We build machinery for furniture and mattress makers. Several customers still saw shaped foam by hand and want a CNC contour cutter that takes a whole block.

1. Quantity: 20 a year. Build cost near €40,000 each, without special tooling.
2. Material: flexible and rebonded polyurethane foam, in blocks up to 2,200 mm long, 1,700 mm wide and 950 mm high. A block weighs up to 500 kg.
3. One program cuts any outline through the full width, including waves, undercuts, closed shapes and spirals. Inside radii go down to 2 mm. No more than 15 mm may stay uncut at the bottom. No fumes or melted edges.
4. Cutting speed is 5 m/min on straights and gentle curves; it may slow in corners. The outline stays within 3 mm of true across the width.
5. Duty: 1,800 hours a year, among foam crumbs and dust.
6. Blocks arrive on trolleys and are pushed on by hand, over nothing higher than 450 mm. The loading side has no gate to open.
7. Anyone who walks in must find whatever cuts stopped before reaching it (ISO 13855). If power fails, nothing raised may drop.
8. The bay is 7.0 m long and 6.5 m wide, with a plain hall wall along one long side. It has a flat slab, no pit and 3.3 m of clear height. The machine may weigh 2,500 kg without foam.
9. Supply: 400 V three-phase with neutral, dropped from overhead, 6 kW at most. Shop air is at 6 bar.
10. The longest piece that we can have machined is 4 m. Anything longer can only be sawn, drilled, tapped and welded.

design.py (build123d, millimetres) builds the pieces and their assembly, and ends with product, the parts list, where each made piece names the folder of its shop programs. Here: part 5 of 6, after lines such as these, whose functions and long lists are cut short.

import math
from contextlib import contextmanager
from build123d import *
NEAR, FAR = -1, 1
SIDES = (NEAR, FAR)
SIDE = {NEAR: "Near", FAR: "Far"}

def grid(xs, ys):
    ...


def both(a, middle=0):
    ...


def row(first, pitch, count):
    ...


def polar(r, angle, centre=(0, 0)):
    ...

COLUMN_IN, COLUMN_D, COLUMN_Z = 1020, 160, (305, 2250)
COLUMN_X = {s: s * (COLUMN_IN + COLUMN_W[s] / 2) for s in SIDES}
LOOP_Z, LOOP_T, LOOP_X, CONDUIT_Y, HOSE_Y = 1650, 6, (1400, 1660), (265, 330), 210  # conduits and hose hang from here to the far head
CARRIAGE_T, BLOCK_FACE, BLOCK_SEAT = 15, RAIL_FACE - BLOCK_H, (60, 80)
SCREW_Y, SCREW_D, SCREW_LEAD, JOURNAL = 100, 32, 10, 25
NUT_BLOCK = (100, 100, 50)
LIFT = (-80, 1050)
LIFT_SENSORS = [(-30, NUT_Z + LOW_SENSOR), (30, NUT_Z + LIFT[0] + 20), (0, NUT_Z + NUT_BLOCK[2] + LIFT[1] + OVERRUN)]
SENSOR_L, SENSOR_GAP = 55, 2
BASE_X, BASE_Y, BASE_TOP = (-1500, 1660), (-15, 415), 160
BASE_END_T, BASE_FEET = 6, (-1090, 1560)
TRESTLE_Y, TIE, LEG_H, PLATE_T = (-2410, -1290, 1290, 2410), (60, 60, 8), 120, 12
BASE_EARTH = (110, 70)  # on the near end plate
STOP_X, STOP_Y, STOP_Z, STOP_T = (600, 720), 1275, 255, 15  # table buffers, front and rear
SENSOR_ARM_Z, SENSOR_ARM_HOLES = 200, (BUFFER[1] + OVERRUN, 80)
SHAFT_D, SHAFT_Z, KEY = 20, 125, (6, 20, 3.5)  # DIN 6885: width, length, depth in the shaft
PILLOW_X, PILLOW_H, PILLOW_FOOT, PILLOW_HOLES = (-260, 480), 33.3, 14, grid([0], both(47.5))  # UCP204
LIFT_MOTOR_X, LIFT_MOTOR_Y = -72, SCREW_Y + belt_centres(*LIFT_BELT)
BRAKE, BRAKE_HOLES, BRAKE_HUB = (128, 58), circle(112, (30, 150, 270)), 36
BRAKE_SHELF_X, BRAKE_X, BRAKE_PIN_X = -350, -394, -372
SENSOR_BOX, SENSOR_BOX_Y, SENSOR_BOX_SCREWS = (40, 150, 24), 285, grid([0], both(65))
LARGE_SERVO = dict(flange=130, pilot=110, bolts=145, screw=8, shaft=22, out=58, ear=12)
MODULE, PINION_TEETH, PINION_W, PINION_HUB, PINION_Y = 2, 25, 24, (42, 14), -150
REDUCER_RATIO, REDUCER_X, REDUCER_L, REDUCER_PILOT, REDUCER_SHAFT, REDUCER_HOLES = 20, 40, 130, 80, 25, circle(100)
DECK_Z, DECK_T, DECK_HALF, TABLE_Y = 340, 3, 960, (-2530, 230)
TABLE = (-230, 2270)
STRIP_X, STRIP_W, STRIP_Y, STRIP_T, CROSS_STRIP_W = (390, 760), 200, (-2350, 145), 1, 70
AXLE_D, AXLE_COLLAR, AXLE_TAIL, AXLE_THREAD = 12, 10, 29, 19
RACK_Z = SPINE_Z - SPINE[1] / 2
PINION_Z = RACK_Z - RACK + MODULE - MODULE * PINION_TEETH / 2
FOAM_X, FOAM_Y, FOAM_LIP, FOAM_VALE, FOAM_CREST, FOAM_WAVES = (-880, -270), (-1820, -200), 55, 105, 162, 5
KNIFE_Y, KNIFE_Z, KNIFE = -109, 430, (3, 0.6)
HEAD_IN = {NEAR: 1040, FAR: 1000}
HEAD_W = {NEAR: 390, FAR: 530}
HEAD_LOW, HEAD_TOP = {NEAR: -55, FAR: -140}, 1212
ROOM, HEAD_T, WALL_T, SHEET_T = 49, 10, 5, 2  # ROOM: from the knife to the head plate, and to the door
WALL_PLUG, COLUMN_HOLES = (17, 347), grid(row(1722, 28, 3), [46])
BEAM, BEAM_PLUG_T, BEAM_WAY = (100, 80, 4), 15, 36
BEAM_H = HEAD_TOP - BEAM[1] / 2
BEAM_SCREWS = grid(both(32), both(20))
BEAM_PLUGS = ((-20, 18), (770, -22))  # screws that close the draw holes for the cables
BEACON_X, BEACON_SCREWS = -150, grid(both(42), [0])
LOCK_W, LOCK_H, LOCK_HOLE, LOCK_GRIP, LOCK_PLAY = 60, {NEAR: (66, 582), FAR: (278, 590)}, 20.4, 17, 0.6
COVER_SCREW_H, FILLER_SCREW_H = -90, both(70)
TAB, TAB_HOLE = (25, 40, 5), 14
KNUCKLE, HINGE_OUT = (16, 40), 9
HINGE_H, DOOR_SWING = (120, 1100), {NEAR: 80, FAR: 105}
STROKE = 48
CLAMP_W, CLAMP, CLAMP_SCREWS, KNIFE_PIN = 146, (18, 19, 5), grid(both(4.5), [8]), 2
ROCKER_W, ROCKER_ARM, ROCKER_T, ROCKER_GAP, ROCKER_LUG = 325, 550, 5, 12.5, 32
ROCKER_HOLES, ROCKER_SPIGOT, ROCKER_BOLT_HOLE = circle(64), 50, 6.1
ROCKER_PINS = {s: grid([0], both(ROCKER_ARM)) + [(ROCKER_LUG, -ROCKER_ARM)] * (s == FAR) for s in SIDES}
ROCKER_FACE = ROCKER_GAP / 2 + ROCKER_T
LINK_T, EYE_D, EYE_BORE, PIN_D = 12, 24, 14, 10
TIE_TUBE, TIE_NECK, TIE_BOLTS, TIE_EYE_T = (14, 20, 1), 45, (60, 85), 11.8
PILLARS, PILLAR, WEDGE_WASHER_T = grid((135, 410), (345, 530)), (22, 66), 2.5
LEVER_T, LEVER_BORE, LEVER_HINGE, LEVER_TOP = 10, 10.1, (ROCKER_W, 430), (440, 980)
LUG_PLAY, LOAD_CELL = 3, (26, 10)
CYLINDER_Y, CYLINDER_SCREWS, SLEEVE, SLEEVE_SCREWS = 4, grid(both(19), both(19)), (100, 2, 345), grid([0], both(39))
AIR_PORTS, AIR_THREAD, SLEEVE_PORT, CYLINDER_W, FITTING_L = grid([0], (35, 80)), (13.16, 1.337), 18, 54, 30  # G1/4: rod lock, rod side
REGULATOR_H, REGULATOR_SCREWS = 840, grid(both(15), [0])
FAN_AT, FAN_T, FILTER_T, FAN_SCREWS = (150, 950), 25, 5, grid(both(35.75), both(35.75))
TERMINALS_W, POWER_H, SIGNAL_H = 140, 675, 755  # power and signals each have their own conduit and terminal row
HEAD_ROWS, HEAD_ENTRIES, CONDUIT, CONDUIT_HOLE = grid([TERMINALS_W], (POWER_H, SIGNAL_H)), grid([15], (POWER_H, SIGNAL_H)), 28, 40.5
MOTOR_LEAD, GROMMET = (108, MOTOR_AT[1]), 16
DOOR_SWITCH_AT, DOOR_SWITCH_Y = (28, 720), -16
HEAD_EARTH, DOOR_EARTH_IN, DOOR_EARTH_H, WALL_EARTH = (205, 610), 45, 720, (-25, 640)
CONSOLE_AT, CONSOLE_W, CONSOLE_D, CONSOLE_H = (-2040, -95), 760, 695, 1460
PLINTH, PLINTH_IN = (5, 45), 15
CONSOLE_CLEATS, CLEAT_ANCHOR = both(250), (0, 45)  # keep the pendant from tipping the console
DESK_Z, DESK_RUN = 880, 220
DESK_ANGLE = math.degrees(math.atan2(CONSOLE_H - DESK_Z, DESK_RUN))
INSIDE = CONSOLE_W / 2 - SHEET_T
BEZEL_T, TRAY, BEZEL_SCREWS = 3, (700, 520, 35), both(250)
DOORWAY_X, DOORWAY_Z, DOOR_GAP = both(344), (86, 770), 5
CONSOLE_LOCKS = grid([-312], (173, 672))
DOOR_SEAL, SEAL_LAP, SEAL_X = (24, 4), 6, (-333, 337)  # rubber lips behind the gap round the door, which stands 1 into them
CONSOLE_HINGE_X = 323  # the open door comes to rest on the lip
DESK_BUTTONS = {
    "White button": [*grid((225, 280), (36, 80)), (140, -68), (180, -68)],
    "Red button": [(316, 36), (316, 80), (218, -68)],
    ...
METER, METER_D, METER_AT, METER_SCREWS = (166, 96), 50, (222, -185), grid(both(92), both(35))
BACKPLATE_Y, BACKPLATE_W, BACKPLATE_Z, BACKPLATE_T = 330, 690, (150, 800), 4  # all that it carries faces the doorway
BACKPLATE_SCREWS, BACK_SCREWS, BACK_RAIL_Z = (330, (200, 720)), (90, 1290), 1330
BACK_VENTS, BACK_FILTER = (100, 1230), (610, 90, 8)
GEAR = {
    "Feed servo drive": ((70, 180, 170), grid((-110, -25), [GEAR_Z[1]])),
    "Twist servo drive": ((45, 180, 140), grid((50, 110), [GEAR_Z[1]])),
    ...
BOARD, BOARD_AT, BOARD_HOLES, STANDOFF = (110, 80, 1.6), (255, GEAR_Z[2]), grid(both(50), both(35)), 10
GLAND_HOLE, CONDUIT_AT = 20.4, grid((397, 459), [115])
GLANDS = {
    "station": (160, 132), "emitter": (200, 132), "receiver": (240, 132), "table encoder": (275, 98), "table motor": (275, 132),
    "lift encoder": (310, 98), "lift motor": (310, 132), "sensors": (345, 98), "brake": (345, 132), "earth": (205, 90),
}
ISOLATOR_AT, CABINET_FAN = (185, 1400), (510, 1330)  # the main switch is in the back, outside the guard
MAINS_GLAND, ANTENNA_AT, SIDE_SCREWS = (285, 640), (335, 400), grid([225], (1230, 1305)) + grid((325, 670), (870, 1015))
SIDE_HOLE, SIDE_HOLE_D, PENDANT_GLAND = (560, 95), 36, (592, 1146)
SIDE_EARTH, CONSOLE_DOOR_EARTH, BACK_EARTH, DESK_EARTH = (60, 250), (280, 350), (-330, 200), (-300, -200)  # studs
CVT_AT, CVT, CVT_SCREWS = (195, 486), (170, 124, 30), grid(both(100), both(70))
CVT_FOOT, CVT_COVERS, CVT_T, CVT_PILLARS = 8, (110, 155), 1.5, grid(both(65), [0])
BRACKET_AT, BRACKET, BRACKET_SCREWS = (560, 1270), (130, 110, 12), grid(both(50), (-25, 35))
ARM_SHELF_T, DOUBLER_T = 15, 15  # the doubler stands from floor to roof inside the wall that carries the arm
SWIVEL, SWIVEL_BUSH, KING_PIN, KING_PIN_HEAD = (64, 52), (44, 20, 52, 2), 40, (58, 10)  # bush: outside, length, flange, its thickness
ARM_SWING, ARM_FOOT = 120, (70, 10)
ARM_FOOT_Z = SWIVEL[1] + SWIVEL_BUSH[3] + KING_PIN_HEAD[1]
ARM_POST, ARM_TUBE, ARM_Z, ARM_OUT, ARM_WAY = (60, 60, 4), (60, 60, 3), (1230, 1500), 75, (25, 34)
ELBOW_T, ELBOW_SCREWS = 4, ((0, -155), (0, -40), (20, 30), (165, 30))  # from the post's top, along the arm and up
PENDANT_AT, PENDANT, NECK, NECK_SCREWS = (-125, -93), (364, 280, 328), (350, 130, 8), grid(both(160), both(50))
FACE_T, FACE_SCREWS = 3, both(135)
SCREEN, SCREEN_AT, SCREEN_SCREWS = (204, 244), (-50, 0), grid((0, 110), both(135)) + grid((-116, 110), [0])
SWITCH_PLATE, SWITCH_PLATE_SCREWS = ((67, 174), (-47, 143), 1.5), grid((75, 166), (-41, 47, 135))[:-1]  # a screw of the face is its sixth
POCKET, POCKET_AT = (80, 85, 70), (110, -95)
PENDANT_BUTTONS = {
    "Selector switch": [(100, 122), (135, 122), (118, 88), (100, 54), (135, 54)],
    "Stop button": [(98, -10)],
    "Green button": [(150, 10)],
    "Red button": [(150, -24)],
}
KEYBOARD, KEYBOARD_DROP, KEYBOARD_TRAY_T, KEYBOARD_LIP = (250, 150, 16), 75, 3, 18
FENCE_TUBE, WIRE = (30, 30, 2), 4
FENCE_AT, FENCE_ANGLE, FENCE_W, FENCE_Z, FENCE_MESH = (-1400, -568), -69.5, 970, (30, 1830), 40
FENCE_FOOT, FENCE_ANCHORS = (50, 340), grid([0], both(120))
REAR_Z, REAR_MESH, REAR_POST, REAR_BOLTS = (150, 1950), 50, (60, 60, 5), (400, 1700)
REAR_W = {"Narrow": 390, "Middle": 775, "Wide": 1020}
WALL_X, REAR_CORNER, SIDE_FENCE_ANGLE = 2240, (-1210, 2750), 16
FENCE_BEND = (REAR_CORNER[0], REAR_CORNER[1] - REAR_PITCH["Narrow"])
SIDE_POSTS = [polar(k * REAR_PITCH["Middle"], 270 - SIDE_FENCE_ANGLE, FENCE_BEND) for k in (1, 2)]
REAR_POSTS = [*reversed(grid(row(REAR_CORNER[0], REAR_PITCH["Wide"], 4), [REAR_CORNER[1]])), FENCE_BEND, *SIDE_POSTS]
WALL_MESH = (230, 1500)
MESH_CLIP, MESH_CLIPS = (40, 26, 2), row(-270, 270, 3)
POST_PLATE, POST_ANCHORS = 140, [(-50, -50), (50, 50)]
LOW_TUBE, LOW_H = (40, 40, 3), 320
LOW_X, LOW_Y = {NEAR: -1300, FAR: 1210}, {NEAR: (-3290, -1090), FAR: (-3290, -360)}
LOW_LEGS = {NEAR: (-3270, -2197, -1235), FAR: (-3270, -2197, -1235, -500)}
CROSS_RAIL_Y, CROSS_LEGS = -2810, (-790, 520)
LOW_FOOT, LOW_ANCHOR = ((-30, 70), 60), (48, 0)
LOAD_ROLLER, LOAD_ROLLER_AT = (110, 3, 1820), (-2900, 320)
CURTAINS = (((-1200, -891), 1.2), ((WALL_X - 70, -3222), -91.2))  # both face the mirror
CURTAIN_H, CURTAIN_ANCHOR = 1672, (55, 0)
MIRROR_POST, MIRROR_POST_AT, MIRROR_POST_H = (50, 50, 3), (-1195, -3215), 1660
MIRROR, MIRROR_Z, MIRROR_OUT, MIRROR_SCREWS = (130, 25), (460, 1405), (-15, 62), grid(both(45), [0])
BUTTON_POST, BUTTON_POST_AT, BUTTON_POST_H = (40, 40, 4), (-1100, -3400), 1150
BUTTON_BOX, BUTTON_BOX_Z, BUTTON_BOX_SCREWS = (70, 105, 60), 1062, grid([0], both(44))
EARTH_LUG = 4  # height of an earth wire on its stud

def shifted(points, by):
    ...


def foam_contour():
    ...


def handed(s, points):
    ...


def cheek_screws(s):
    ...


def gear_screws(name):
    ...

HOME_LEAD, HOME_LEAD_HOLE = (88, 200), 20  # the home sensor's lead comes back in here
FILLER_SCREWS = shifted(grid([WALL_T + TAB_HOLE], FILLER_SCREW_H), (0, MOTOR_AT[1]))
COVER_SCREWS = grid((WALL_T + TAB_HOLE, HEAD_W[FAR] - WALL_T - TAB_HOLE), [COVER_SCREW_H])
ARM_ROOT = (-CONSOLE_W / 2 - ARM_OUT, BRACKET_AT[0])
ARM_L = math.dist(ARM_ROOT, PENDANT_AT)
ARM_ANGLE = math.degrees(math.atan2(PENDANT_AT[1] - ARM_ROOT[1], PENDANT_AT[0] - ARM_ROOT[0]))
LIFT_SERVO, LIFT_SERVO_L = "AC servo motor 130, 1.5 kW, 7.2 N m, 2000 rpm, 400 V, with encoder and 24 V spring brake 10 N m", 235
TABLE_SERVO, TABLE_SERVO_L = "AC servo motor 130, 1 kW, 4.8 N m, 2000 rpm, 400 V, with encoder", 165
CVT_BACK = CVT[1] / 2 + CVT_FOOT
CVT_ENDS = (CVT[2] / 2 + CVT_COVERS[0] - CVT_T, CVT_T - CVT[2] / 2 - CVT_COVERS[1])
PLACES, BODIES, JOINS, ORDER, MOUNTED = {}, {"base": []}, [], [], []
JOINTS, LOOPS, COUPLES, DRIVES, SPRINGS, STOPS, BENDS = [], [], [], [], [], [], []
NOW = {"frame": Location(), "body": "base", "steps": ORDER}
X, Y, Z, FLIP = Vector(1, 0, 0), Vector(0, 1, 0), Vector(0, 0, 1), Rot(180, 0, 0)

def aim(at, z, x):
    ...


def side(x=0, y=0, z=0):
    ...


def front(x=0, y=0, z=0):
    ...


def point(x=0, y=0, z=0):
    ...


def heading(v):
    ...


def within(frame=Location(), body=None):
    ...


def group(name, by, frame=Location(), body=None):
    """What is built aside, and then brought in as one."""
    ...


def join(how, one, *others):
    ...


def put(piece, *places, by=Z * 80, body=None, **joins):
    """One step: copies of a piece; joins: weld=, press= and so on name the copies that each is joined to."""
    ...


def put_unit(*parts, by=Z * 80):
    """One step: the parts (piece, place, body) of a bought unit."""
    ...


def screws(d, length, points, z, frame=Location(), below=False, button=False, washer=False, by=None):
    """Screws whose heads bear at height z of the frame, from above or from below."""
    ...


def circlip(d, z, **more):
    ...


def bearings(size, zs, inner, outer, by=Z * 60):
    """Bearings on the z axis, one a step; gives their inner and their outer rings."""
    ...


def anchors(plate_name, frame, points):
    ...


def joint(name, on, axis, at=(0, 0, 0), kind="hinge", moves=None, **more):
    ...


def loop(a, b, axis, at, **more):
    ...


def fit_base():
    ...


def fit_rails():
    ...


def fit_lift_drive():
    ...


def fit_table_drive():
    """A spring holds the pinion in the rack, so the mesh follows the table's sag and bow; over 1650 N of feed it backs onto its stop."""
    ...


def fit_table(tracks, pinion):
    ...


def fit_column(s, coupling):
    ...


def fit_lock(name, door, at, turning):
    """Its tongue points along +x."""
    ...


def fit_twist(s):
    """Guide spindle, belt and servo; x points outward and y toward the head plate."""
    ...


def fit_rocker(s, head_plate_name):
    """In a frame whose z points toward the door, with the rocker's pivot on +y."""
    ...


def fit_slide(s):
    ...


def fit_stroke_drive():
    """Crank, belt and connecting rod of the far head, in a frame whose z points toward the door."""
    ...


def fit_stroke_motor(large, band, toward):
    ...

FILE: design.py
def fit_tensioner():
    """On the far head's outer wall, in a frame whose z points outward."""
    with within(Pos(CYLINDER_Y, LEVER_TOP[1], 0)):
        put("Tension cylinder", by=Z * 130)
        screws(6, 16, CYLINDER_SCREWS, -WALL_T, below=True)
        cell = LEVER_TOP[0] - LEVER_T / 2 - LOAD_CELL[1] - HEAD_W[FAR]
        put("Load cell", Pos(0, 0, cell), by=[-Z * 28, -X * 100])
        for z in row(cell, -6, 2):
            put("Piston rod nut", Pos(0, 0, z) * FLIP, by=-Z * 18)
        with group("cylinder cover", Z * 270):
            sleeve = put("Cylinder sleeve")
            put("Sleeve flange", by=-Z * 20, weld=sleeve)
            put("Sleeve cap", Pos(0, 0, WALL_T + SLEEVE[2]), weld=sleeve)
        screws(5, 10, SLEEVE_SCREWS, -WALL_T, below=True, button=True)
        put("Hose connector", *[front(x, -CYLINDER_W / 2, z) for x, z in AIR_PORTS], by=-Y * 50)
    put("Air regulator", Pos(0, REGULATOR_H, 0), by=Z * 380)
    screws(5, 12, shifted(REGULATOR_SCREWS, (0, REGULATOR_H)), -WALL_T, below=True, button=True)
    put("Conduit fitting", *[Pos(*p) for p in HEAD_ENTRIES], by=Z * 380)
    put("Conduit nut", *[Pos(*p, -WALL_T) * FLIP for p in HEAD_ENTRIES], by=-Z * 15)


def head_frame(s):
    return Pos(s * HEAD_IN[s], KNIFE_Y, KNIFE_Z)


def hinge_places(s):
    return [Pos(s * (HEAD_W[s] + HINGE_OUT), KNUCKLE[0] / 2 - ROOM, h) * Rot(0, 0, 90 - 90 * s) for h in HINGE_H]


def fit_head(s):
    which, w, outward, stroke = SIDE[s], HEAD_W[s], Rot(0, 90 - 90 * s, 0), None
    with group(f"{which} head", -Y * 200):
        back = put(f"{which} head plate", front(0, ROOM + HEAD_T))
        inner = put(f"{which} inner wall", side(min(0, s * WALL_T)), by=-Y * 30, weld=back)
        outer = put(f"{which} outer wall", side(min(s * w, s * (w - WALL_T))), by=-Y * 120, weld=back)
        put(f"{which} end wall", Pos(s * w / 2, 0, HEAD_LOW[s]), Pos(s * w / 2, 0, HEAD_TOP - WALL_T), by=-Y * 120, weld=[back, inner, outer])
        keeper = LOCK_GRIP - LOCK_PLAY - ROOM - SHEET_T
        put("Tab", *[aim((s * WALL_T, keeper, h), -Y, X * s) for h in LOCK_H[s]], by=-Y * 30, weld=inner)
        put("Hinge lug", *[at * FLIP for at in hinge_places(s)], by=X * s * 80, weld=outer)
        put("Switch tab", aim((0, DOOR_SWITCH_Y, DOOR_SWITCH_AT[1]), Y, X * s), by=-Y * 60, weld=inner)
        put("Earth stud", front(s * HEAD_EARTH[0], ROOM, HEAD_EARTH[1]), by=-Y * 120, weld=back)
        put("Earth stud", aim((s * (w - WALL_T), *WALL_EARTH), -X * s, Y), by=-Y * 120, weld=outer)
        put("Plate grommet", front(s * HOME_LEAD[0], ROOM + HEAD_T, HOME_LEAD[1]), by=Y * 30)
        with within(Pos(s * DOOR_SWITCH_AT[0], 0, DOOR_SWITCH_AT[1])):
            put("Door sensor", front(0, SENSOR_GAP + SENSOR_L - ROOM), by=-Y * 60)
            put("Sensor nut", front(0, DOOR_SWITCH_Y), by=-Y * 60)
        if s == FAR:
            put("Tab", *[aim((WALL_T, -ROOM, h), Y, X) for _, h in FILLER_SCREWS + COVER_SCREWS[:1]], by=-Y * 30, weld=inner)
            put("Tab", aim((w - WALL_T, -ROOM, COVER_SCREW_H), Y, -X), by=-Y * 30, weld=outer)
            screws(8, 10, [WALL_PLUG], 0, side(), below=True, button=True)
        with within(outward):
            fit_twist(s)
        with within(front()):
            fit_rocker(s, back)
            with within(Pos(s * FAN_AT[0], FAN_AT[1], -ROOM)):
                put("Fan filter", by=Z * 120)
                put("Fan", Pos(0, 0, FILTER_T), by=Z * 120)
                screws(4, 40, FAN_SCREWS, FILTER_T + FAN_T)
            for at in handed(s, HEAD_ROWS):
                put("Terminal row", Pos(*at, -ROOM), by=Z * 120)
                screws(4, 10, shifted(gear_screws("Terminal row"), at), 3 - ROOM, button=True)
        with within(outward):
            fit_slide(s)
        if s == FAR:
            with within(front()):
                stroke = fit_stroke_drive()
                put("Motor pillar", *[Pos(*p, -ROOM) for p in PILLARS], by=Z * 120)
                screws(8, 20, PILLARS, -ROOM - HEAD_T, below=True)
    screws(6, 20, handed(s, cheek_screws(s)), 0, front(0, ROOM))
    return stroke


def fit_bridge():
    heads = {}
    for s in SIDES:
        with within(head_frame(s)):
            heads[s] = fit_head(s)
    with within(head_frame(FAR) * side(HEAD_W[FAR])):
        fit_tensioner()
    with within(Pos(0, KNIFE_Y, KNIFE_Z + BEAM_H)):
        with group("beam", Z * 100):
            beam = put("Beam")
            for s in SIDES:
                put("Beam end", aim((s * HEAD_IN[s], 0, 0), -X * s, Y), by=X * s * 30, weld=beam)
            put_unit(("Beacon base", Pos(BEACON_X, 0, BEAM[1] / 2)), ("Beacon dome", Pos(BEACON_X, 0, BEAM[1] / 2 + 82)))
            screws(4, 8, shifted(BEACON_SCREWS, (BEACON_X, 0)), BEAM[1] / 2 + 4, button=True)
            screws(8, 10, BEAM_PLUGS, BEAM[0] / 2, front(), button=True)
        for s in SIDES:
            screws(8, 20, BEAM_SCREWS, s * (HEAD_IN[s] + WALL_T), side(), below=s < 0)
            put("Beam grommet", aim((s * (HEAD_IN[s] + WALL_T), 0, 0), -X * s, Y), by=[X * s * 40, -Y * 120])
    ends = {s: s * (HEAD_IN[s] + ROCKER_W) for s in SIDES}
    with group("tie", Z * 80, front(0, KNIFE_Y, KNIFE_Z + 2 * ROCKER_ARM), "tie"):
        put("Tie tube", Pos(ends[NEAR], 0, 0) * Rot(90, 0, 0))
        for s in SIDES:
            with within(Pos(ends[s], 0, -LINK_T / 2) * Rot(0, 0, 90 + 90 * s)):
                eye = put("Tie eye", Pos(0, 0, (LINK_T - TIE_EYE_T) / 2), by=-X * 70)
                cup, _ = put_unit(("Needle cup", Location()), ("Needle cage", Location(), f"{SIDE[s]} rocker".lower()), by=Z * 20)
                join("press", cup, eye)
                screws(4, 20, grid(TIE_BOLTS, [0]), LINK_T + TIE_TUBE[2])
                put("Lock nut", *[Pos(x, 0, -TIE_TUBE[2]) * FLIP for x in TIE_BOLTS], by=-Z * 10)
        joint("tie", "far rocker", Z, (ends[FAR], 0, 0))
        loop("tie", "near rocker", Z, (ends[NEAR], 0, 0))
    with within(Pos(0, KNIFE_Y, KNIFE_Z)):
        knife = put("Knife", by="threaded", body="knife")
        joint("knife", "far guide", X, (HEAD_IN[FAR], 0, 0), "slide", range=list(both(STROKE / 2 + 1)))
    for s in SIDES:
        with within(head_frame(s) * front(s * ROCKER_W, 0, ROCKER_ARM), f"{SIDE[s]} rocker".lower()):
            put(f"{SIDE[s]} rocker plate", Pos(0, 0, ROCKER_GAP / 2))
            screws(5, 10, ROCKER_HOLES, ROCKER_FACE, button=True)
            put("Rocker nut", *[Pos(*p, ROCKER_FACE) for p in ROCKER_PINS[s]])
        with within(head_frame(s) * aim((s * CLAMP_W, -KNIFE[1] / 2, 0), -Y, -Z * s), "knife"):
            put("Blade clamp", clamp=knife)
            screws(4, 12, CLAMP_SCREWS, CLAMP[2])
    with within(head_frame(FAR) * front()):
        fit_stroke_motor(*heads[FAR])
        with group("motor filler", [Z * 6, -X * 250], Pos(0, 0, ROOM)):
            put("Motor filler")
            put("Grommet", Pos(*MOTOR_LEAD))
        put("Crank cover", Pos(0, 0, ROOM), by=Z * 300)
        screws(5, 8, FILLER_SCREWS + COVER_SCREWS, ROOM + SHEET_T, button=True)
    for s in SIDES:
        door, face = f"{SIDE[s]} door".lower(), front(0, -ROOM - SHEET_T)
        locks = [f"{door} lock {k}" for k in (1, 2)]
        with within(head_frame(s)):
            joint(door, "bridge", Z * s, hinge_places(s)[0].position, range=[0, DOOR_SWING[s]], after=dict.fromkeys(locks, 90), holds_by="hand")
            with group(door, [X * s * 20, -Y * 300], body=door):
                leaf = put(door.capitalize(), front(0, -ROOM))
                put("Hinge knuckle", *hinge_places(s), by=Y * 20, weld=leaf)
                put("Earth stud", aim((s * (HEAD_W[s] - DOOR_EARTH_IN), -ROOM, DOOR_EARTH_H), Y, X), by=Y * 20, weld=leaf)
                for name, h in zip(locks, LOCK_H[s]):
                    fit_lock(name, door, face * Pos(s * LOCK_W, h, 0) * Rot(0, 0, 90 + 90 * s), -s)
            put("Hinge pin", *hinge_places(s), by=Z * 55)


def fit_devices(devices, t):
    """Buttons and switches in a panel from z = 0 to t."""
    for piece, places in devices.items():
        disc = piece == "Stop button"
        if disc:
            put("Stop disc", *[Pos(*p, t) for p in places])
        put(piece, *[Pos(*p, t + disc) for p in places])
        put("Button ring", *[Pos(*p) * FLIP for p in places], by=-Z * 45)


def fit_glands(places):
    put("Cable gland", *[Pos(*p, SHEET_T) for p in places], by=Z * 20)
    put("Back nut", *[Pos(*p) * FLIP for p in places], by=[-Z * 40, X * 720])


DESK = Pos(0, DESK_RUN / 2, (DESK_Z + CONSOLE_H) / 2) * Rot(DESK_ANGLE, 0, 0)
PENDANT_Z = ARM_Z[1] - NECK[2] - PENDANT[2] / 2
CONSOLE_DOOR_Y = SHEET_T + HINGE_OUT - KNUCKLE[0] / 2


def fit_console():
    hinge = (CONSOLE_HINGE_X, SHEET_T + HINGE_OUT)
    hinges = [Pos(*hinge, DOORWAY_Z[0] + 1) * Rot(0, 0, 90), Pos(*hinge, DOORWAY_Z[1] - 1) * Rot(0, 0, 90) * FLIP]
    door_y, locks = CONSOLE_DOOR_Y, ["console lock 1", "console lock 2"]
    with group("cabinet", -Y * 100):
        floor = put("Console floor", Pos(0, 0, PLINTH[1]))
        put("Plinth side", *[side(x - PLINTH[0] / 2) for x in both(CONSOLE_W / 2 - PLINTH_IN - PLINTH[0] / 2)], by=-Z * 20, weld=floor)
        _, rear = put("Plinth front", front(0, PLINTH_IN + PLINTH[0]), front(0, CONSOLE_D - PLINTH_IN), by=-Z * 60, weld=floor)
        cleats = [(put("Console cleat", at, by=Y * 30, weld=rear), at) for at in (Pos(x, CONSOLE_D - PLINTH_IN) for x in CONSOLE_CLEATS)]
        walls = [put("Console left side", side(-CONSOLE_W / 2), by=-X * 20, weld=floor), put("Console right side", side(INSIDE), by=X * 20, weld=floor)]
        for s, wall in zip(SIDES, walls):
            put("Backplate lug", *[aim((s * INSIDE, BACKPLATE_Y - BACKPLATE_T, z), -Y, -X * s) for z in BACKPLATE_SCREWS[1]], by=-X * s * 30, weld=wall)
            tabs = grid([CONSOLE_D], BACK_SCREWS) + [(door_y - SHEET_T + LOCK_GRIP - LOCK_PLAY, z) for x, z in CONSOLE_LOCKS if s * x > 0]
            put("Tab", *[aim((s * INSIDE, y, z), -Y, -X * s) for y, z in tabs], *[DESK * aim((s * INSIDE, y, 0), -Z, -X * s) for y in BEZEL_SCREWS], by=-X * s * 30, weld=wall)
        frame = put("Console front", front(0, SHEET_T), by=-Y * 20, weld=walls)
        put("Hinge lug", *[at * FLIP for at in hinges], by=Y * 700, weld=frame)
        put("Door stop", front(-INSIDE, SHEET_T + DOOR_SEAL[1] + TAB[2], sum(DOORWAY_Z) / 2), by=Y * 720, weld=walls[0])
        put("Earth stud", side(INSIDE, *SIDE_EARTH) * FLIP, by=[-X * 40, Y * 720], weld=walls[1])
        doubler = put("Wall doubler", side(-INSIDE), by=Z * 1500, weld=[walls[0], floor])
        roof = put("Console roof", Pos(0, 0, CONSOLE_H - SHEET_T), weld=[*walls, doubler])
        put("Console back rail", front(0, CONSOLE_D), by=Y * 20, weld=[*walls, roof])
        middle, inward = sum(DOORWAY_Z) / 2, DOOR_GAP + SEAL_LAP - DOOR_SEAL[0] / 2
        with within(front(0, SHEET_T + DOOR_SEAL[1])):
            seals = [put("Side seal", Pos(x, middle) * Rot(0, 0, 90 - 90 * s), by=way, glue=frame)
                     for s, x, way in zip(SIDES, SEAL_X, ([X * 70, -Z * 720], [-Z * 30, -X * 70, -Z * 720]))]
            for s, z in zip(SIDES, DOORWAY_Z):
                put("End seal", Pos(0, z - s * inward), by=[-Y * s * 30, Z * 30], glue=frame)
    for name, at in cleats:
        anchors(name, at, [CLEAT_ANCHOR])
    joint("console door", "base", Z, hinges[0].position, range=[0, 110], after=dict.fromkeys(locks, 90), holds_by="hand")
    with group("console door", -Y * 100, body="console door"):
        leaf = put("Console door", front(0, door_y))
        put("Hinge knuckle", *hinges, by=Y * 20, weld=leaf)
        put("Earth stud", front(0, door_y) * Pos(*CONSOLE_DOOR_EARTH) * FLIP, by=Y * 20, weld=leaf)
    BENDS.append([seals[1], leaf])  # the door's hinged edge turns this lip aside as it opens
    for end, at in zip(SIDES, hinges):
        put("Hinge pin", at, by=[-Z * end * 55, -X * 60, Y * 720])
    with within(body="console door"):
        for name, (x, z) in zip(locks, CONSOLE_LOCKS):
            fit_lock(name, "console door", front(x, door_y - SHEET_T, z) * Rot(0, 0, 180), -1)
    with within(side(INSIDE)):
        fit_glands(GLANDS.values())
        put("Conduit fitting", *[Pos(*p, SHEET_T) for p in CONDUIT_AT], by=Z * 40)
        put("Conduit nut", *[Pos(*p) * FLIP for p in CONDUIT_AT], by=-Z * 15)
        with within(Pos(*CABINET_FAN)):
            put("Fan filter", FLIP, by=-Z * 30)
            put("Fan", Pos(0, 0, -FILTER_T) * FLIP, by=-Z * 30)
            screws(4, 40, FAN_SCREWS, SHEET_T)
            put("Lock nut", *[Pos(*p, -FILTER_T - FAN_T) * FLIP for p in FAN_SCREWS], by=-Z * 15)
    with within(front(0, CONSOLE_D - SHEET_T) * Pos(*ISOLATOR_AT) * FLIP):
        fit_devices({"Main switch": [(0, 0)]}, SHEET_T)
    for piece, at in (("Cable gland", MAINS_GLAND), ("Antenna", ANTENNA_AT)):
        put(piece, Pos(*at, CONSOLE_H))
        put("Back nut", Pos(*at, CONSOLE_H - SHEET_T) * FLIP, by=[-Z * 40, -Y * 720])
    with within(side(-CONSOLE_W / 2)):
        screws(4, 10, SIDE_SCREWS, 0, below=True, button=True)
        put("Lock nut", *[Pos(*p, SHEET_T) for p in SIDE_SCREWS], by=Z * 15)
    with within(side(-INSIDE, *PENDANT_GLAND) * FLIP):
        fit_glands([(0, 0)])
    put("Blind grommet", side(-CONSOLE_W / 2, *SIDE_HOLE), by=-X * 20)
    with group("transformer", -Y * 30, Pos(-CONSOLE_W / 2 - CVT_BACK, *CVT_AT) * Rot(0, 0, -90)):
        put("Transformer")
        for cover, at in (("Upper vent cover", Pos(0, 0, CVT_ENDS[0] + CVT_T) * Rot(0, 180, 0)), ("Lower vent cover", Pos(0, 0, CVT_ENDS[1] - CVT_T))):
            with within(at):
                put(cover, by=-Z * 170)
                screws(5, 10, CVT_PILLARS, 0, below=True, button=True)
    screws(8, 10, shifted(CVT_SCREWS, CVT_AT), 0, side(-INSIDE), button=True, by=[Z * 50, X * 720])
    with group("desk", Z * 100, DESK):
        bezel = put("Desk bezel")
        with within(Pos(0, 0, -TRAY[2])):
            panel = put("Desk panel", by=-Z * 20, weld=bezel)
            put("Earth stud", Pos(*DESK_EARTH) * FLIP, by=-Z * 20, weld=panel)
            fit_devices(DESK_BUTTONS, SHEET_T)
            put("Stroke meter", Pos(*METER_AT), by=-Z * 60)
            screws(4, 10, shifted(METER_SCREWS, METER_AT), SHEET_T, button=True)
    screws(5, 8, grid(both(INSIDE - TAB_HOLE), BEZEL_SCREWS), BEZEL_T, DESK, button=True)
    fit_swivel()
    with within(front(0, BACKPLATE_Y)):
        with group("switchgear", -Z * 260):
            put("Backplate")
            for name, (_, places) in GEAR.items():
                put(name, *[Pos(*p, BACKPLATE_T) for p in places], by=Z * 200)
                screws(4, 8, [p for at in places for p in shifted(gear_screws(name), at)], BACKPLATE_T + 3, button=True)
            with within(Pos(*BOARD_AT, BACKPLATE_T)):
                put("Board standoff", *[Pos(*p) for p in BOARD_HOLES], by=Z * 200)
                put("Interface board", Pos(0, 0, STANDOFF), by=Z * 200)
                screws(3, 6, BOARD_HOLES, STANDOFF + BOARD[2])
        screws(5, 10, grid(both(BACKPLATE_SCREWS[0]), BACKPLATE_SCREWS[1]), 0, below=True, button=True)
    with group("console back", Y * 30):
        back = put("Console back", front(0, CONSOLE_D + SHEET_T))
        put("Earth stud", front(0, CONSOLE_D) * Pos(*BACK_EARTH), by=-Y * 20, weld=back)
        put("Back filter", *[front(0, CONSOLE_D, z) for z in BACK_VENTS], by=-Y * 20, glue=back)
    screws(5, 8, grid(both(INSIDE - TAB_HOLE), BACK_SCREWS), 0, front(0, CONSOLE_D + SHEET_T), below=True, button=True)


def fit_swivel():
    root = Pos(*ARM_ROOT, ARM_Z[0])
    with group("arm bearing", -X * 50):
        bracket = put("Arm bracket", side(-CONSOLE_W / 2 - BRACKET[2], *BRACKET_AT))
        shelf = put("Arm shelf", root * Pos(0, 0, -ARM_SHELF_T), by=-X * 20, weld=bracket)
        housing = put("Swivel housing", root, by=Z * 110, weld=shelf)
        put("Swivel bush", root * Pos(0, 0, SWIVEL[1]), by=Z * 60, press=housing)
        put("Swivel bush", root * FLIP, by=-Z * 60, press=housing)
    screws(8, 30, shifted(BRACKET_SCREWS, BRACKET_AT), DOUBLER_T, side(-INSIDE), by=[Z * 50, X * 300])
    with group("pendant arm", Z * 450, body="pendant"):
        king_pin = fit_pendant()
    with within(root, "pendant"):
        circlip(KING_PIN, -4.05, by=-Z * 30, snap=king_pin)
        # the overhung weight makes 20 N m of friction in the bushes, so the arm stays where the hand leaves it
        joint("pendant", "base", -Z, range=[0, ARM_SWING], holds_by="hand")


def fit_pendant():
    w, d, h = PENDANT
    with within(Pos(*ARM_ROOT, ARM_Z[0]) * Rot(0, 0, ARM_ANGLE)):
        king_pin = put("King pin")
        foot = put("Arm foot", Pos(0, 0, ARM_FOOT_Z), weld=king_pin)
        post = put("Arm post", weld=foot)
    along_arm = Pos(*ARM_ROOT, ARM_Z[1]) * Rot(0, 0, ARM_ANGLE)
    with within(along_arm):
        arm = put("Pendant arm", Pos(0, 0, ARM_TUBE[1] / 2), weld=post)
        put("Arm gusset", front(ARM_POST[0] / 2, 3), by=-Y * 120, weld=[post, arm])
    put("Pendant neck", Pos(*PENDANT_AT, ARM_Z[1] - NECK[2]), by=-Z * 300, weld=arm)
    with within(along_arm):
        for end, x in zip(SIDES, (0, ARM_L)):
            put("Arm grommet", Pos(x, 0, 0), by=[Z * 15, X * end * 100])
            put("Arm cap", aim((x + 40 * end, 0, ARM_TUBE[1] / 2), X * end, Y), by=X * end * 60, press=arm)
        for s in SIDES:
            put("Elbow cheek", front(0, ELBOW_T / 2 + s * (ARM_TUBE[0] + ELBOW_T) / 2), by=Y * s * 120)
            screws(5, 10, ELBOW_SCREWS, -s * (ARM_TUBE[0] / 2 + ELBOW_T), front(), below=s > 0, button=True)
    back, tabs = front(PENDANT_AT[0], PENDANT_AT[1] + d / 2, PENDANT_Z), w / 2 - SHEET_T
    with group("pendant case", -Y * 300, back):
        case = put("Pendant case")
        for s in SIDES:
            wall = put("Pendant side", aim((s * (w - SHEET_T) / 2 + SHEET_T / 2, 0, d / 2), -X, Z), by=X * s * 20, weld=case)
            put("Tab", *[aim((s * tabs, y, d), -Z, -X * s) for y in FACE_SCREWS], weld=wall)
        tray_at = aim((SCREEN_AT[0], -h / 2 - KEYBOARD_DROP, d), Y, X)
        tray = put("Keyboard tray", tray_at, by=-Y * 20, weld=case)
        put("Grommet", front(0, SHEET_T - h / 2, d - 30), by=Y * 20)
        put("Terminal row", Pos(0, 0, SHEET_T), by=Z * 500)
        screws(4, 10, gear_screws("Terminal row"), 0, below=True, button=True)
        put("Lock nut", *[Pos(*p, SHEET_T + 3) for p in gear_screws("Terminal row")], by=Z * 500)
    screws(6, 10, shifted(NECK_SCREWS, PENDANT_AT), ARM_Z[1] - NECK[2] - SHEET_T, below=True, by=[-Z * 80, -Y * 300])
    with within(back * Pos(0, 0, d)):
        with group("pendant face", Z * 100):
            face = put("Pendant face")
            put("Panel computer", Pos(*SCREEN_AT), by=-Z * 20)
            screws(5, 10, shifted(SCREEN_SCREWS, SCREEN_AT), FACE_T, button=True)
            put("Switch plate", Pos(0, 0, FACE_T))
            screws(3, 6, SWITCH_PLATE_SCREWS, FACE_T + SWITCH_PLATE[2], button=True)
            fit_devices(PENDANT_BUTTONS, FACE_T + SWITCH_PLATE[2])
            pocket = put("Mouse pocket", Pos(*POCKET_AT, -POCKET[2] - 3), by=-Z * 90, glue=face)
        *corners, on_plate = grid(both(tabs - TAB_HOLE), FACE_SCREWS)
        screws(5, 8, corners, FACE_T, button=True)
        screws(5, 10, [on_plate], FACE_T + SWITCH_PLATE[2], button=True)
        put("Mouse", aim((POCKET_AT[0], POCKET_AT[1] - POCKET[1] / 2, -26), Y, X), by=Z * 100, rests=pocket)
    put("Keyboard", back * tray_at * Pos(0, -KEYBOARD[1] / 2 - 22, KEYBOARD_TRAY_T), by=[Z * 25, -Y * 200], rests=tray)
    return king_pin


def fence_panel(stile, rail, wires, width, z):
    stiles = put(stile, *[Rot(0, 0, turned) * Pos((FENCE_TUBE[0] - width) / 2, 0) for turned in (0, 180)])
    rails = put(rail, Pos(0, 0, z[0] + FENCE_TUBE[1] / 2), Pos(0, 0, z[1] - FENCE_TUBE[1] / 2), by=Y * 40, weld=stiles)
    put(wires, front(0, FENCE_TUBE[1] / 2 + WIRE, sum(z) / 2), by=Y * 20, weld=stiles + rails)
    if width == REAR_W["Wide"]:
        for end, edge in zip(SIDES, z):
            with within(aim((0, FENCE_TUBE[1] / 2, edge - end * FENCE_TUBE[1] / 2), Y, -X * end)):
                put("Mesh clip", *[Pos(x, 0) for x in MESH_CLIPS], by=Z * 20)
                screws(4, 10, grid(MESH_CLIPS, [0]), WIRE + MESH_CLIP[2], button=True)
    return stiles


def standing_post(name, piece, at, turned=0, fittings=()):
    """fittings: (piece, place, way in) of what is welded to the post."""
    frame = Pos(*at) * Rot(0, 0, turned)
    with group(name, Z * 100):
        foot = put("Post plate", frame)
        post = put(piece, frame, weld=foot)
        for fitting, where, by in fittings:
            put(fitting, where, by=by, weld=post)
    anchors(foot, frame, POST_ANCHORS)

def fit_guards():
    with within(Pos(*FENCE_AT) * Rot(0, 0, FENCE_ANGLE)):
        feet = [Pos(x, 0, 0) for x in both((FENCE_W - FENCE_TUBE[0]) / 2)]
        with group("near fence", [Z * 20, -Y * 400]):
            stiles = fence_panel("Fence stile", "Fence rail", "Fence mesh", FENCE_W, FENCE_Z)
            plates = [put("Fence foot", at, by=-Z * 20, weld=stile) for at, stile in zip(feet, stiles)]
        for name, at in zip(plates, feet):
            anchors(name, at, FENCE_ANCHORS)
    wall_mesh = ("Wall mesh", front(WALL_X - WALL_MESH[0] / 2, REAR_CORNER[1] + REAR_POST[1] / 2 + WIRE, REAR_Z[0] + WALL_MESH[1] / 2), Y * 60)
    for k, at in enumerate(REAR_POSTS):
        standing_post(f"fence post {k + 1}", "Corner post" if at == FENCE_BEND else "Fence post", at, -SIDE_FENCE_ANGLE * (at in SIDE_POSTS), [] if k else [wall_mesh])
    for k, (a, b) in enumerate(zip(REAR_POSTS, REAR_POSTS[1:])):
        width = round(math.dist(a, b)) - REAR_POST[0]
        kind = next(name for name, w in REAR_W.items() if w == width)
        with within(aim((Vector(a) + Vector(b)) / 2, Z, Vector(b) - Vector(a))):
            with group(f"fence panel {k + 1}", -Y * 100):
                fence_panel("Panel stile", f"{kind} panel rail", f"{kind} mesh", width, REAR_Z)
            for s in SIDES:
                screws(5, 8, grid([0], REAR_BOLTS), s * (width / 2 - FENCE_TUBE[2]), side(), below=s > 0, by=-Z * s * 45)
    rail_z, seat, feet = LOW_H - LOW_TUBE[1] / 2, LOAD_ROLLER[2] / 2 + 7, []
    with group("low rail", Z * 400):
        cross = put("Low cross rail", Pos(0, CROSS_RAIL_Y, rail_z))
        legs = [(cross, x, CROSS_RAIL_Y, 0) for x in CROSS_LEGS]
        for s in SIDES:
            rail = put(f"{SIDE[s]} low rail", Pos(LOW_X[s], 0, rail_z), by=X * s * 20, weld=cross)
            legs += [(rail, LOW_X[s], y, 90 + 90 * s * (1 if y > CROSS_RAIL_Y else -1)) for y in LOW_LEGS[s]]
            for y, out in zip(LOW_Y[s], SIDES):
                put("Low rail cap", aim((LOW_X[s], y, rail_z), Y * out, X), by=Y * out * 20, weld=rail)
        for rail, x, y, turned in legs:
            leg, at = put("Low rail leg", Pos(x, y, 0), by=-Z * 300, weld=rail), Pos(x, y, 0) * Rot(0, 0, turned)
            feet.append((put("Low rail foot", at, by=-Z * 20, weld=leg), at))
        put("Loading roller bracket", side(seat, *LOAD_ROLLER_AT), side(-seat - PLATE_T, *LOAD_ROLLER_AT), weld=cross)
    for name, at in feet:
        anchors(name, at, [LOW_ANCHOR])
    ends = [aim((s * seat, *LOAD_ROLLER_AT), -X * s, Y) for s in SIDES]
    with group("loading roller", Z * 120):
        shell = put("Loading roller", side(-LOAD_ROLLER[2] / 2, *LOAD_ROLLER_AT), body="loading roller")
        hubs = [put("Loading roller end", at * Pos(0, 0, AXLE_COLLAR + 8) * FLIP, by=X * s * 40, body="loading roller", weld=shell) for s, at in zip(SIDES, ends)]
        for hub, at in zip(hubs, ends):
            with within(at):
                inner, outer = bearings("6001", row(AXLE_COLLAR + 8, -8, 2), "base", "loading roller", -Z * 30)
                join("press", hub, *outer)
                put("Roller axle", by=-Z * 40, press=inner)
    for s, at in zip(SIDES, ends):
        put("Axle nut", at * Pos(0, 0, -PLATE_T) * FLIP, by=X * s * 20)
    joint("loading roller", "base", X, (0, *LOAD_ROLLER_AT))
    for at, turned in CURTAINS:
        frame = Pos(*at) * Rot(0, 0, turned)
        anchors(put_unit(("Curtain foot", frame), ("Light curtain", frame), by=Z * 2400)[0], frame, [CURTAIN_ANCHOR])
    corner = Pos(*MIRROR_POST_AT) * Rot(0, 0, -45)
    standing_post("mirror post", "Mirror post", MIRROR_POST_AT, 90, [("Mirror bracket", corner * Pos(0, 0, z), (X + Y) * 40) for z in (MIRROR_Z[0] - 6, MIRROR_Z[1])])
    with within(corner):
        put_unit(("Mirror frame", Pos(*MIRROR_OUT, MIRROR_Z[0])), ("Mirror", Pos(*MIRROR_OUT, MIRROR_Z[0] + 15)), by=Y * 60)
        screws(6, 16, shifted(MIRROR_SCREWS, MIRROR_OUT), MIRROR_Z[1] + 6)
        screws(6, 16, shifted(MIRROR_SCREWS, MIRROR_OUT), MIRROR_Z[0] - 6, below=True, by=[-Z * 18, Y * 100])
    standing_post("button post", "Button post", BUTTON_POST_AT, fittings=[("Button post cap", Pos(*BUTTON_POST_AT, BUTTON_POST_H), Z * 80)])
    with within(aim((BUTTON_POST_AT[0] - BUTTON_POST[0] / 2, BUTTON_POST_AT[1], BUTTON_BOX_Z), -X, -Y)):
        put_unit(("Button box", Location()), *[("Station button", Pos(0, y, BUTTON_BOX[2])) for y in both(16)])
        screws(4, 8, BUTTON_BOX_SCREWS, 4)


def fit_all():
    fit_base()
    couplings = fit_lift_drive()
    fit_table(fit_rails(), fit_table_drive())
    for s in SIDES:
        with within(Pos(COLUMN_X[s], 0, 0)):
            fit_column(s, couplings[s])
    with within(body="bridge"):
        fit_bridge()
    with within(Pos(*CONSOLE_AT)):
        fit_console()
    fit_guards()
    wire_all()


def cut_the_waves():
    """The table feeds the block through while the knife strokes, rises, falls and turns its teeth along the contour."""
    path = [(KNIFE_Y - FOAM_Y[0] - y, DECK_Z + STRIP_T + z + KNIFE[0] - KNIFE_Z) for y, z in reversed(foam_contour())]
    moves = [(*a, -90 - math.degrees(math.atan2(b[1] - a[1], b[0] - a[0])), 0.12) for a, b in zip(path, path[1:])]
    moves = [(0, path[0][1], -90, 0.5), *moves, (TABLE[1], LIFT[1], -135, 1.3), (0, LIFT[1] / 3, 0, 1.3), (0, 0, 0, 0.5)]
    return [{"move": {"table": round(table), "lift": round(lift), "twist": round(twist), "near twist": round(twist), "stroke": 360 * (k + 1)}, "seconds": seconds, "steady": True}
            for k, (table, lift, twist, seconds) in enumerate(moves)]


def copies(piece, shape):
    return [at * shape for at in PLACES[piece]]


# ======== Cables

CABLES = []
POWER, SIGNAL, LEAD, CORE, HOSE, HEAVY = 10, 6, 4, 2, 8, 14
POLES, EARTH = grid(both(4), [0]), "green plastic"


def run(d, *corners, body=None):
    """A cable's way: straight from corner to corner, with bends of 3.3 diameters."""
    corners = [Vector(c) for c in corners]
    ways = [(b - a).normalized() for a, b in zip(corners, corners[1:])]
    marks = [(corners[0], ways[0])]
    for corner, a, b in zip(corners[1:], ways, ways[1:]):
        back = 3.3 * d * math.tan(math.radians(a.get_angle(b) / 2))
        marks += [(corner - a * back, a), (corner + b * back, b)]
    return [[body or NOW["body"], point(*at), heading(way)] for at, way in [*marks, (corners[-1], ways[-1])]]


def cable(d, *corners, then=(), finish="black rubber"):
    CABLES.append({"d": d, "finish": finish, "through": [*run(d, *corners), *then]})


def terminal(name, k=0, end=1, across=0, up=0.55):
    """A terminal in the top (end 1) or the bottom (end -1) of a unit on the backplate."""
    (w, h, depth), places = GEAR[name]
    return Vector(CONSOLE_AT) + (places[k][0] + across, BACKPLATE_Y - BACKPLATE_T - up * depth, places[k][1] + end * h / 2)


def jumper(d, a, b, z):
    cable(d, a, (a.X, a.Y, z), (b.X, b.Y, z), b)


def out_of_console(start, at):
    """Corners from a terminal down to its gland; the way goes on along +x."""
    y, z = CONSOLE_AT[1] + at[0], at[1]
    return [start, (start.X, start.Y, z), (CONSOLE_AT[0] + INSIDE - 80, y, z)], y, z


def into_base(d, start, at, lane):
    """On through the base's end plate and down to a lane on the floor."""
    corners, y, z = out_of_console(start, at)
    return [*corners, (BASE_X[0] + 40, y, z), (BASE_X[0] + 170, lane, d / 2)]


def wire_console():
    under, between, over = 385, 585, 770
    home = Vector(CONSOLE_AT)
    (x, y), switch, breaker = MAINS_GLAND, home + (ISOLATOR_AT[0], CONSOLE_D - 42, ISOLATOR_AT[1]), terminal("Circuit breaker")
    cable(HEAVY, *[home + p for p in ((x, y, COLUMN_Z[1]), (x, y, switch.Z), (x, y - 100, switch.Z), (ISOLATOR_AT[0], y - 100, switch.Z))], switch)
    cable(POWER, switch + (0, 8, -10), switch + (0, 8, -200), (breaker.X, breaker.Y, 900), breaker)
    pe, bar = switch + (0, 20, -10), terminal("Terminal row", 0, -1, 35)
    cable(LEAD, pe, (pe.X, pe.Y, 70), (bar.X, bar.Y, 70), bar, finish=EARTH)
    jumper(POWER, terminal("Circuit breaker", end=-1), terminal("Contactor", end=-1, across=-10), between)
    jumper(LEAD, terminal("Contactor"), terminal("Safety relay", across=-25), over)
    jumper(LEAD, terminal("Safety relay", across=25), terminal("Power supply", across=-20), over)
    jumper(LEAD, terminal("Safety relay", across=15), terminal("Motion controller", across=-60), over + 10)
    jumper(LEAD, terminal("Power supply", across=20), terminal("Motion controller", across=-70), over)
    cable(POWER, terminal("Contactor", end=-1, across=10, up=0.43), terminal("Fuse row", across=60))
    cable(SIGNAL, terminal("Circuit breaker", end=-1, across=-20), terminal("Fuse row", across=-55, up=0.59))
    for k, unit in enumerate((name, i) for name in ("Feed servo drive", "Twist servo drive", "Inverter") for i in range(len(GEAR[name][1]))):
        jumper(SIGNAL, terminal("Fuse row", across=40 - 18 * k), terminal(*unit, across=-10), between - 20 + 7 * k)
        jumper(LEAD, terminal("Motion controller", end=-1, across=10 * k - 70), terminal(*unit, across=10), between + 30 - 5 * k)
        jumper(LEAD, terminal("Safety relay", end=-1, across=7 * k, up=0.65), terminal(*unit, up=0.25), between + 5 * k)  # safe torque off
        if k > 1:
            jumper(SIGNAL, terminal(*unit, end=-1), terminal("Terminal row", 1, across=20 * k - 80), 310)
    for across in both(8):
        jumper(LEAD, terminal("Inverter", end=-1, across=22 - across), terminal("Brake resistor", end=-1, across=across), 325 - across / 2)
    for name, across, onto in (("Safety relay", -20, -10), ("Power supply", -15, 65), ("Motion controller", 15, 40)):
        a, b, y = terminal(name, end=-1, across=across), terminal("Terminal row", across=onto), home.Y + BACKPLATE_Y - 190
        cable(SIGNAL, a, (a.X, a.Y, between), (a.X, y, between), (b.X, y, 310), (b.X, b.Y, 310), b)
    for k, (y, z) in enumerate(shifted(POLES, CABINET_FAN)):
        jumper(CORE, home + (INSIDE - FILTER_T - FAN_T / 2, y, z - 40), terminal("Power supply", across=4 * k), 840)
    jumper(LEAD, home + (*ANTENNA_AT, CONSOLE_H - 12), terminal("Motion controller", across=80), 850)
    board = home + (BOARD_AT[0], BACKPLATE_Y - BACKPLATE_T - STANDOFF - BOARD[2], BOARD_AT[1])
    plugs = (((-11, 30), terminal("Motion controller", across=72), over), ((-11, -32), terminal("Terminal row", 1, across=55), 300),
             ((24, -32), terminal("Terminal row", 1, across=70), 290), ((38, -32), terminal("Safety relay", across=-15), over + 20),
             ((24, 30), terminal("Feed servo drive", 1, across=25), between), ((38, 30), terminal("Terminal row", 1, across=40), 280))
    for (x, up), end, z in plugs:
        at = board + (x, 0, up)
        cable(LEAD, at, at - Y * 70, (at.X, at.Y - 70, z), (end.X, end.Y, z), end)
    transformer = home + (-CONSOLE_W / 2, *CVT_AT)
    for dy, end, z in ((6, terminal("Fuse row", end=-1, across=-60), under), (-6, terminal("Power supply", across=-10), over + 30)):
        at = transformer + (0, dy)
        cable(SIGNAL, at, at + (50, 0), (at.X + 50, at.Y, z), (end.X, end.Y, z), end)
    with within(Pos(*CONSOLE_AT) * DESK * Pos(0, 0, -TRAY[2])):
        devices = [(piece, p, SHEET_T - 41) for piece, places in DESK_BUTTONS.items() for p in places] + [("Stroke meter", METER_AT, -METER_D)]
        starts = [(piece, point(*p, z), point(*p, z - 60)) for piece, at, z in devices for p in shifted(POLES, at)]
    for k, (piece, *corners) in enumerate(starts):
        end = terminal("Safety relay", across=4 * (k % 2)) if piece == "Stop button" else terminal("Motion controller", across=3.5 * k - 50)
        cable(CORE, *corners, (end.X, end.Y, 830), end, finish="blue plastic")


def wire_earths():
    """From the terminal row's earth to the studs of cabinet, desk, back and base; a slack strap goes on to the door."""
    def from_row(across, end):
        return terminal("Terminal row", 0, end, across) - Vector(CONSOLE_AT)

    with within(Pos(*CONSOLE_AT)):
        (y, z), x, a = SIDE_EARTH, INSIDE - EARTH_LUG, from_row(70, -1)
        cable(LEAD, a, (a.X, a.Y, z - 70), (x - 40, y, z - 70), (x, y, z - 40), (x, y, z - 6), finish=EARTH)
        door = Vector(CONSOLE_DOOR_EARTH[0], CONSOLE_DOOR_Y + EARTH_LUG, CONSOLE_DOOR_EARTH[1])
        cable(LEAD, (x, y, z + 6), (x, y, z + 12), then=run(LEAD, door - Z * 12, door - Z * 6, body="console door"), finish=EARTH)
        (x, z), y, a = BACK_EARTH, CONSOLE_D - EARTH_LUG, from_row(-75, -1)
        cable(LEAD, a, (a.X, a.Y, 120), (x, y - 100, 120), (x, y, z - 40), (x, y, z - 6), finish=EARTH)
        a, lug = from_row(-40, 1), [(DESK * Pos(DESK_EARTH[0], DESK_EARTH[1] - out, -TRAY[2] - EARTH_LUG)).position for out in (40, 6)]
        cable(LEAD, a, (a.X, a.Y, 300), (lug[0].X, lug[0].Y, 300), *lug, finish=EARTH)
    corners, y, z = out_of_console(terminal("Terminal row", 0, -1, 50), GLANDS["earth"])
    x = BASE_X[0] - BASE_END_T - EARTH_LUG
    cable(SIGNAL, *corners, (x, y, z), (x, y, BASE_EARTH[1] + 6), finish=EARTH)


def wire_pendant():
    (w, d, h), (x, y), inside_arm = PENDANT, PENDANT_AT, ARM_Z[1] + 42
    start, (_, row_h, row_d) = terminal("Terminal row", end=-1, across=-63) - Vector(CONSOLE_AT), GEAR["Terminal row"][0]
    with within(Pos(*CONSOLE_AT)):
        wall, back = 52 - INSIDE, y + d / 2 - 25
        in_arm = run(POWER, (*ARM_ROOT, ARM_Z[1] - 10), (*ARM_ROOT, inside_arm), (x, y, inside_arm), (x, y, PENDANT_Z + 100), (x, back, PENDANT_Z + 100),
                     (x, back, PENDANT_Z + row_h / 2), body="pendant")
        cable(POWER, start, (start.X, start.Y, 100), (wall, PENDANT_GLAND[0], 100), (wall, *PENDANT_GLAND), (ARM_ROOT[0], *PENDANT_GLAND),
              (*ARM_ROOT, ARM_Z[0] - 30), (*ARM_ROOT, ARM_Z[0]), then=in_arm)
        with within(front(x, y - d / 2, PENDANT_Z), "pendant"):
            row_face = SHEET_T + row_d - d
            cable(SIGNAL, (*SCREEN_AT, -70), (*SCREEN_AT, row_face))
            for k, p in enumerate(p for places in PENDANT_BUTTONS.values() for at in places for p in shifted(POLES, at)):
                cable(CORE, (*p, FACE_T + SWITCH_PLATE[2] - 41), (*p, -120), (10 + 4 * k, 0, row_face + 30), (10 + 4 * k, 0, row_face), finish="blue plastic")
            keys = KEYBOARD_TRAY_T + 8 - h / 2 - KEYBOARD_DROP
            cable(LEAD, (0, keys, 22), (0, keys, -30), (0, -SCREEN[1] / 2 - 22, -30))


def wire_base():
    for k, (name, d, lane, back) in enumerate((("encoder", SIGNAL, 170, 20), ("motor", POWER, 182, 60))):
        x, y = REDUCER_X + REDUCER_L + TABLE_SERVO_L - back, PINION_Y - LARGE_SERVO["flange"] / 2 - 15
        way = into_base(d, terminal("Feed servo drive", 0, -1, 30 * k - 15), GLANDS["table " + name], lane)
        cable(d, *way, (x, lane, d / 2), (x, y - 45, d / 2), (x, y - 45, PINION_Z), (x, y, PINION_Z))
        x, z, lane = LIFT_MOTOR_X + LIFT_SERVO_L - back, SHAFT_Z + LARGE_SERVO["flange"] / 2 + 15, lane + 28
        way = into_base(d, terminal("Feed servo drive", 1, -1, 30 * k - 15), GLANDS["lift " + name], lane)
        cable(d, *way, (x, lane, d / 2), (x, lane, z + 40), (x, LIFT_MOTOR_Y, z + 40), (x, LIFT_MOTOR_Y, z))
    x, y, lane = BRAKE_X - 40, SCREW_Y + BRAKE[0] / 2, 235
    cable(SIGNAL, *into_base(SIGNAL, terminal("Terminal row", 1, -1, 40), GLANDS["brake"], lane), (x, lane, SIGNAL / 2), (x, lane, SHAFT_Z), (x, y, SHAFT_Z))

    def to_socket(s, k, d=LEAD):
        x, y, z = PILLOW_X[1] + s * (SENSOR_BOX[0] / 2 + 12), SENSOR_BOX_Y - 36 + 24 * k, SHAFT_Z - PILLOW_H + SENSOR_BOX[2] / 2
        return (x + s * 80, y, d / 2), (x + s * 30, y, z), (x, y, z)

    cable(SIGNAL, *into_base(SIGNAL, terminal("Terminal row", 1, -1, 60), GLANDS["sensors"], SENSOR_BOX_Y - 12), *to_socket(-1, 1, SIGNAL))
    limit, home = [STOP_Y - y for y in SENSOR_ARM_HOLES]
    table_switches = ((STOP_X[0], -limit, 1, 0), (STOP_X[0], -home, -1, 0), (-STOP_X[1], limit, -1, 3))
    for x, y, s, k in table_switches:
        end = to_socket(s, k)
        cable(LEAD, (x, y, RACK_Z - SENSOR_GAP - SENSOR_L), (x, y, LEAD / 2), Vector(end[0]) + X * s * 60, *end)
    for k, (x, z) in enumerate(LIFT_SENSORS, 1):
        x, end = COLUMN_X[FAR] + x, to_socket(1, k)
        y, plug = end[0][1], BLOCK_FACE + NUT_BLOCK[1] + SENSOR_GAP + SENSOR_L
        cable(LEAD, (x, plug, z), (x, y - 20, z), (x, y - 20, SHAFT_Z), (x - 350, y, LEAD / 2), *end)


def wire_guards():
    def to_floor(name, d, across, x):
        corners, y, z = out_of_console(terminal("Terminal row", 0, -1, across), GLANDS[name])
        return *corners, (BASE_X[0] - 75, y, z), (BASE_X[0] - 75, y, d / 2), (x, y, d / 2)

    def to_curtain(k):
        at, turned = CURTAINS[k]
        return [(*polar(out, turned + 90, at), z) for out, z in ((130, SIGNAL / 2), (60, 40), (25, 40))]

    cable(SIGNAL, *to_floor("emitter", SIGNAL, -50, -1290), *to_curtain(0))
    _, bend, plug = to_curtain(1)  # along the foot of the wall
    cable(SIGNAL, *to_floor("receiver", SIGNAL, -20, bend[0]), (bend[0], bend[1] + 120, SIGNAL / 2), bend, plug)
    x, y, z = BUTTON_POST_AT[0] - (BUTTON_POST[0] + BUTTON_BOX[2]) / 2, BUTTON_POST_AT[1], BUTTON_BOX_Z - BUTTON_BOX[1] / 2 - 20
    cable(HEAVY, *to_floor("station", HEAVY, 20, -780), (-780, -2510, HEAVY / 2), (-1040, -2905, HEAVY / 2), (-1240, -3165, 300), (-1243, -3293, 531), (x, y, 850), (x, y, z))


def wire_loops():
    """Two conduits, each a third full, and the air hose rise behind the far column and hang in loops that follow the lift."""
    wall, (up, down) = HEAD_W[FAR], LOOP_X

    def over_bracket(d, y):
        return (up - 420, y, d / 2), (up - 250, y, SHAFT_Z), (up, y, SHAFT_Z), (up, y, LOOP_Z + 130), (down, y, LOOP_Z + 130), (down, y, LOOP_Z - 10)

    for k, ((y, h), at, rise, lane, hang) in enumerate(zip(HEAD_ENTRIES, CONDUIT_AT, CONDUIT_Y, (310, 355), ((wall + 120, 190), (wall + 170, 240)))):
        with within(head_frame(FAR), "bridge"):
            on_head = run(CONDUIT, (*hang, h - 100), (*hang, h), (wall + 120, y, h), (wall - 12, y, h))
            cable(HEAVY, (wall - 12, y, h), (wall - 35, y, h), (wall - 80, 26, h), (TERMINALS_W + 80, 26, h))
        corners, y, z = out_of_console(terminal("Terminal row", 1, -1, 10 - 40 * k), at)
        mouth = (CONSOLE_AT[0] + CONSOLE_W / 2 - 12, y, z)
        cable(HEAVY, *corners, mouth)
        cable(CONDUIT, mouth, (BASE_X[0] + 40, y, z), (BASE_X[0] + 170, lane, CONDUIT / 2), (700, lane, CONDUIT / 2), *over_bracket(CONDUIT, rise), then=on_head)
    with within(head_frame(FAR), "bridge"):
        hose = run(HOSE, (wall + 70, 75, REGULATOR_H - 50), (wall + 70, 75, REGULATOR_H), (wall + 70, 20, REGULATOR_H))
        for _, out in AIR_PORTS:
            cable(HOSE, (wall + out, CYLINDER_Y, REGULATOR_H + 20), (wall + out, CYLINDER_Y, LEVER_TOP[1] - CYLINDER_W / 2 - FITTING_L), finish="blue plastic")
    cable(HOSE, (BASE_X[1] + 400, 190, HOSE / 2), (up - 500, 140, HOSE / 2), (up - 500, HOSE_Y, HOSE / 2), *over_bracket(HOSE, HOSE_Y), then=hose, finish="blue plastic")
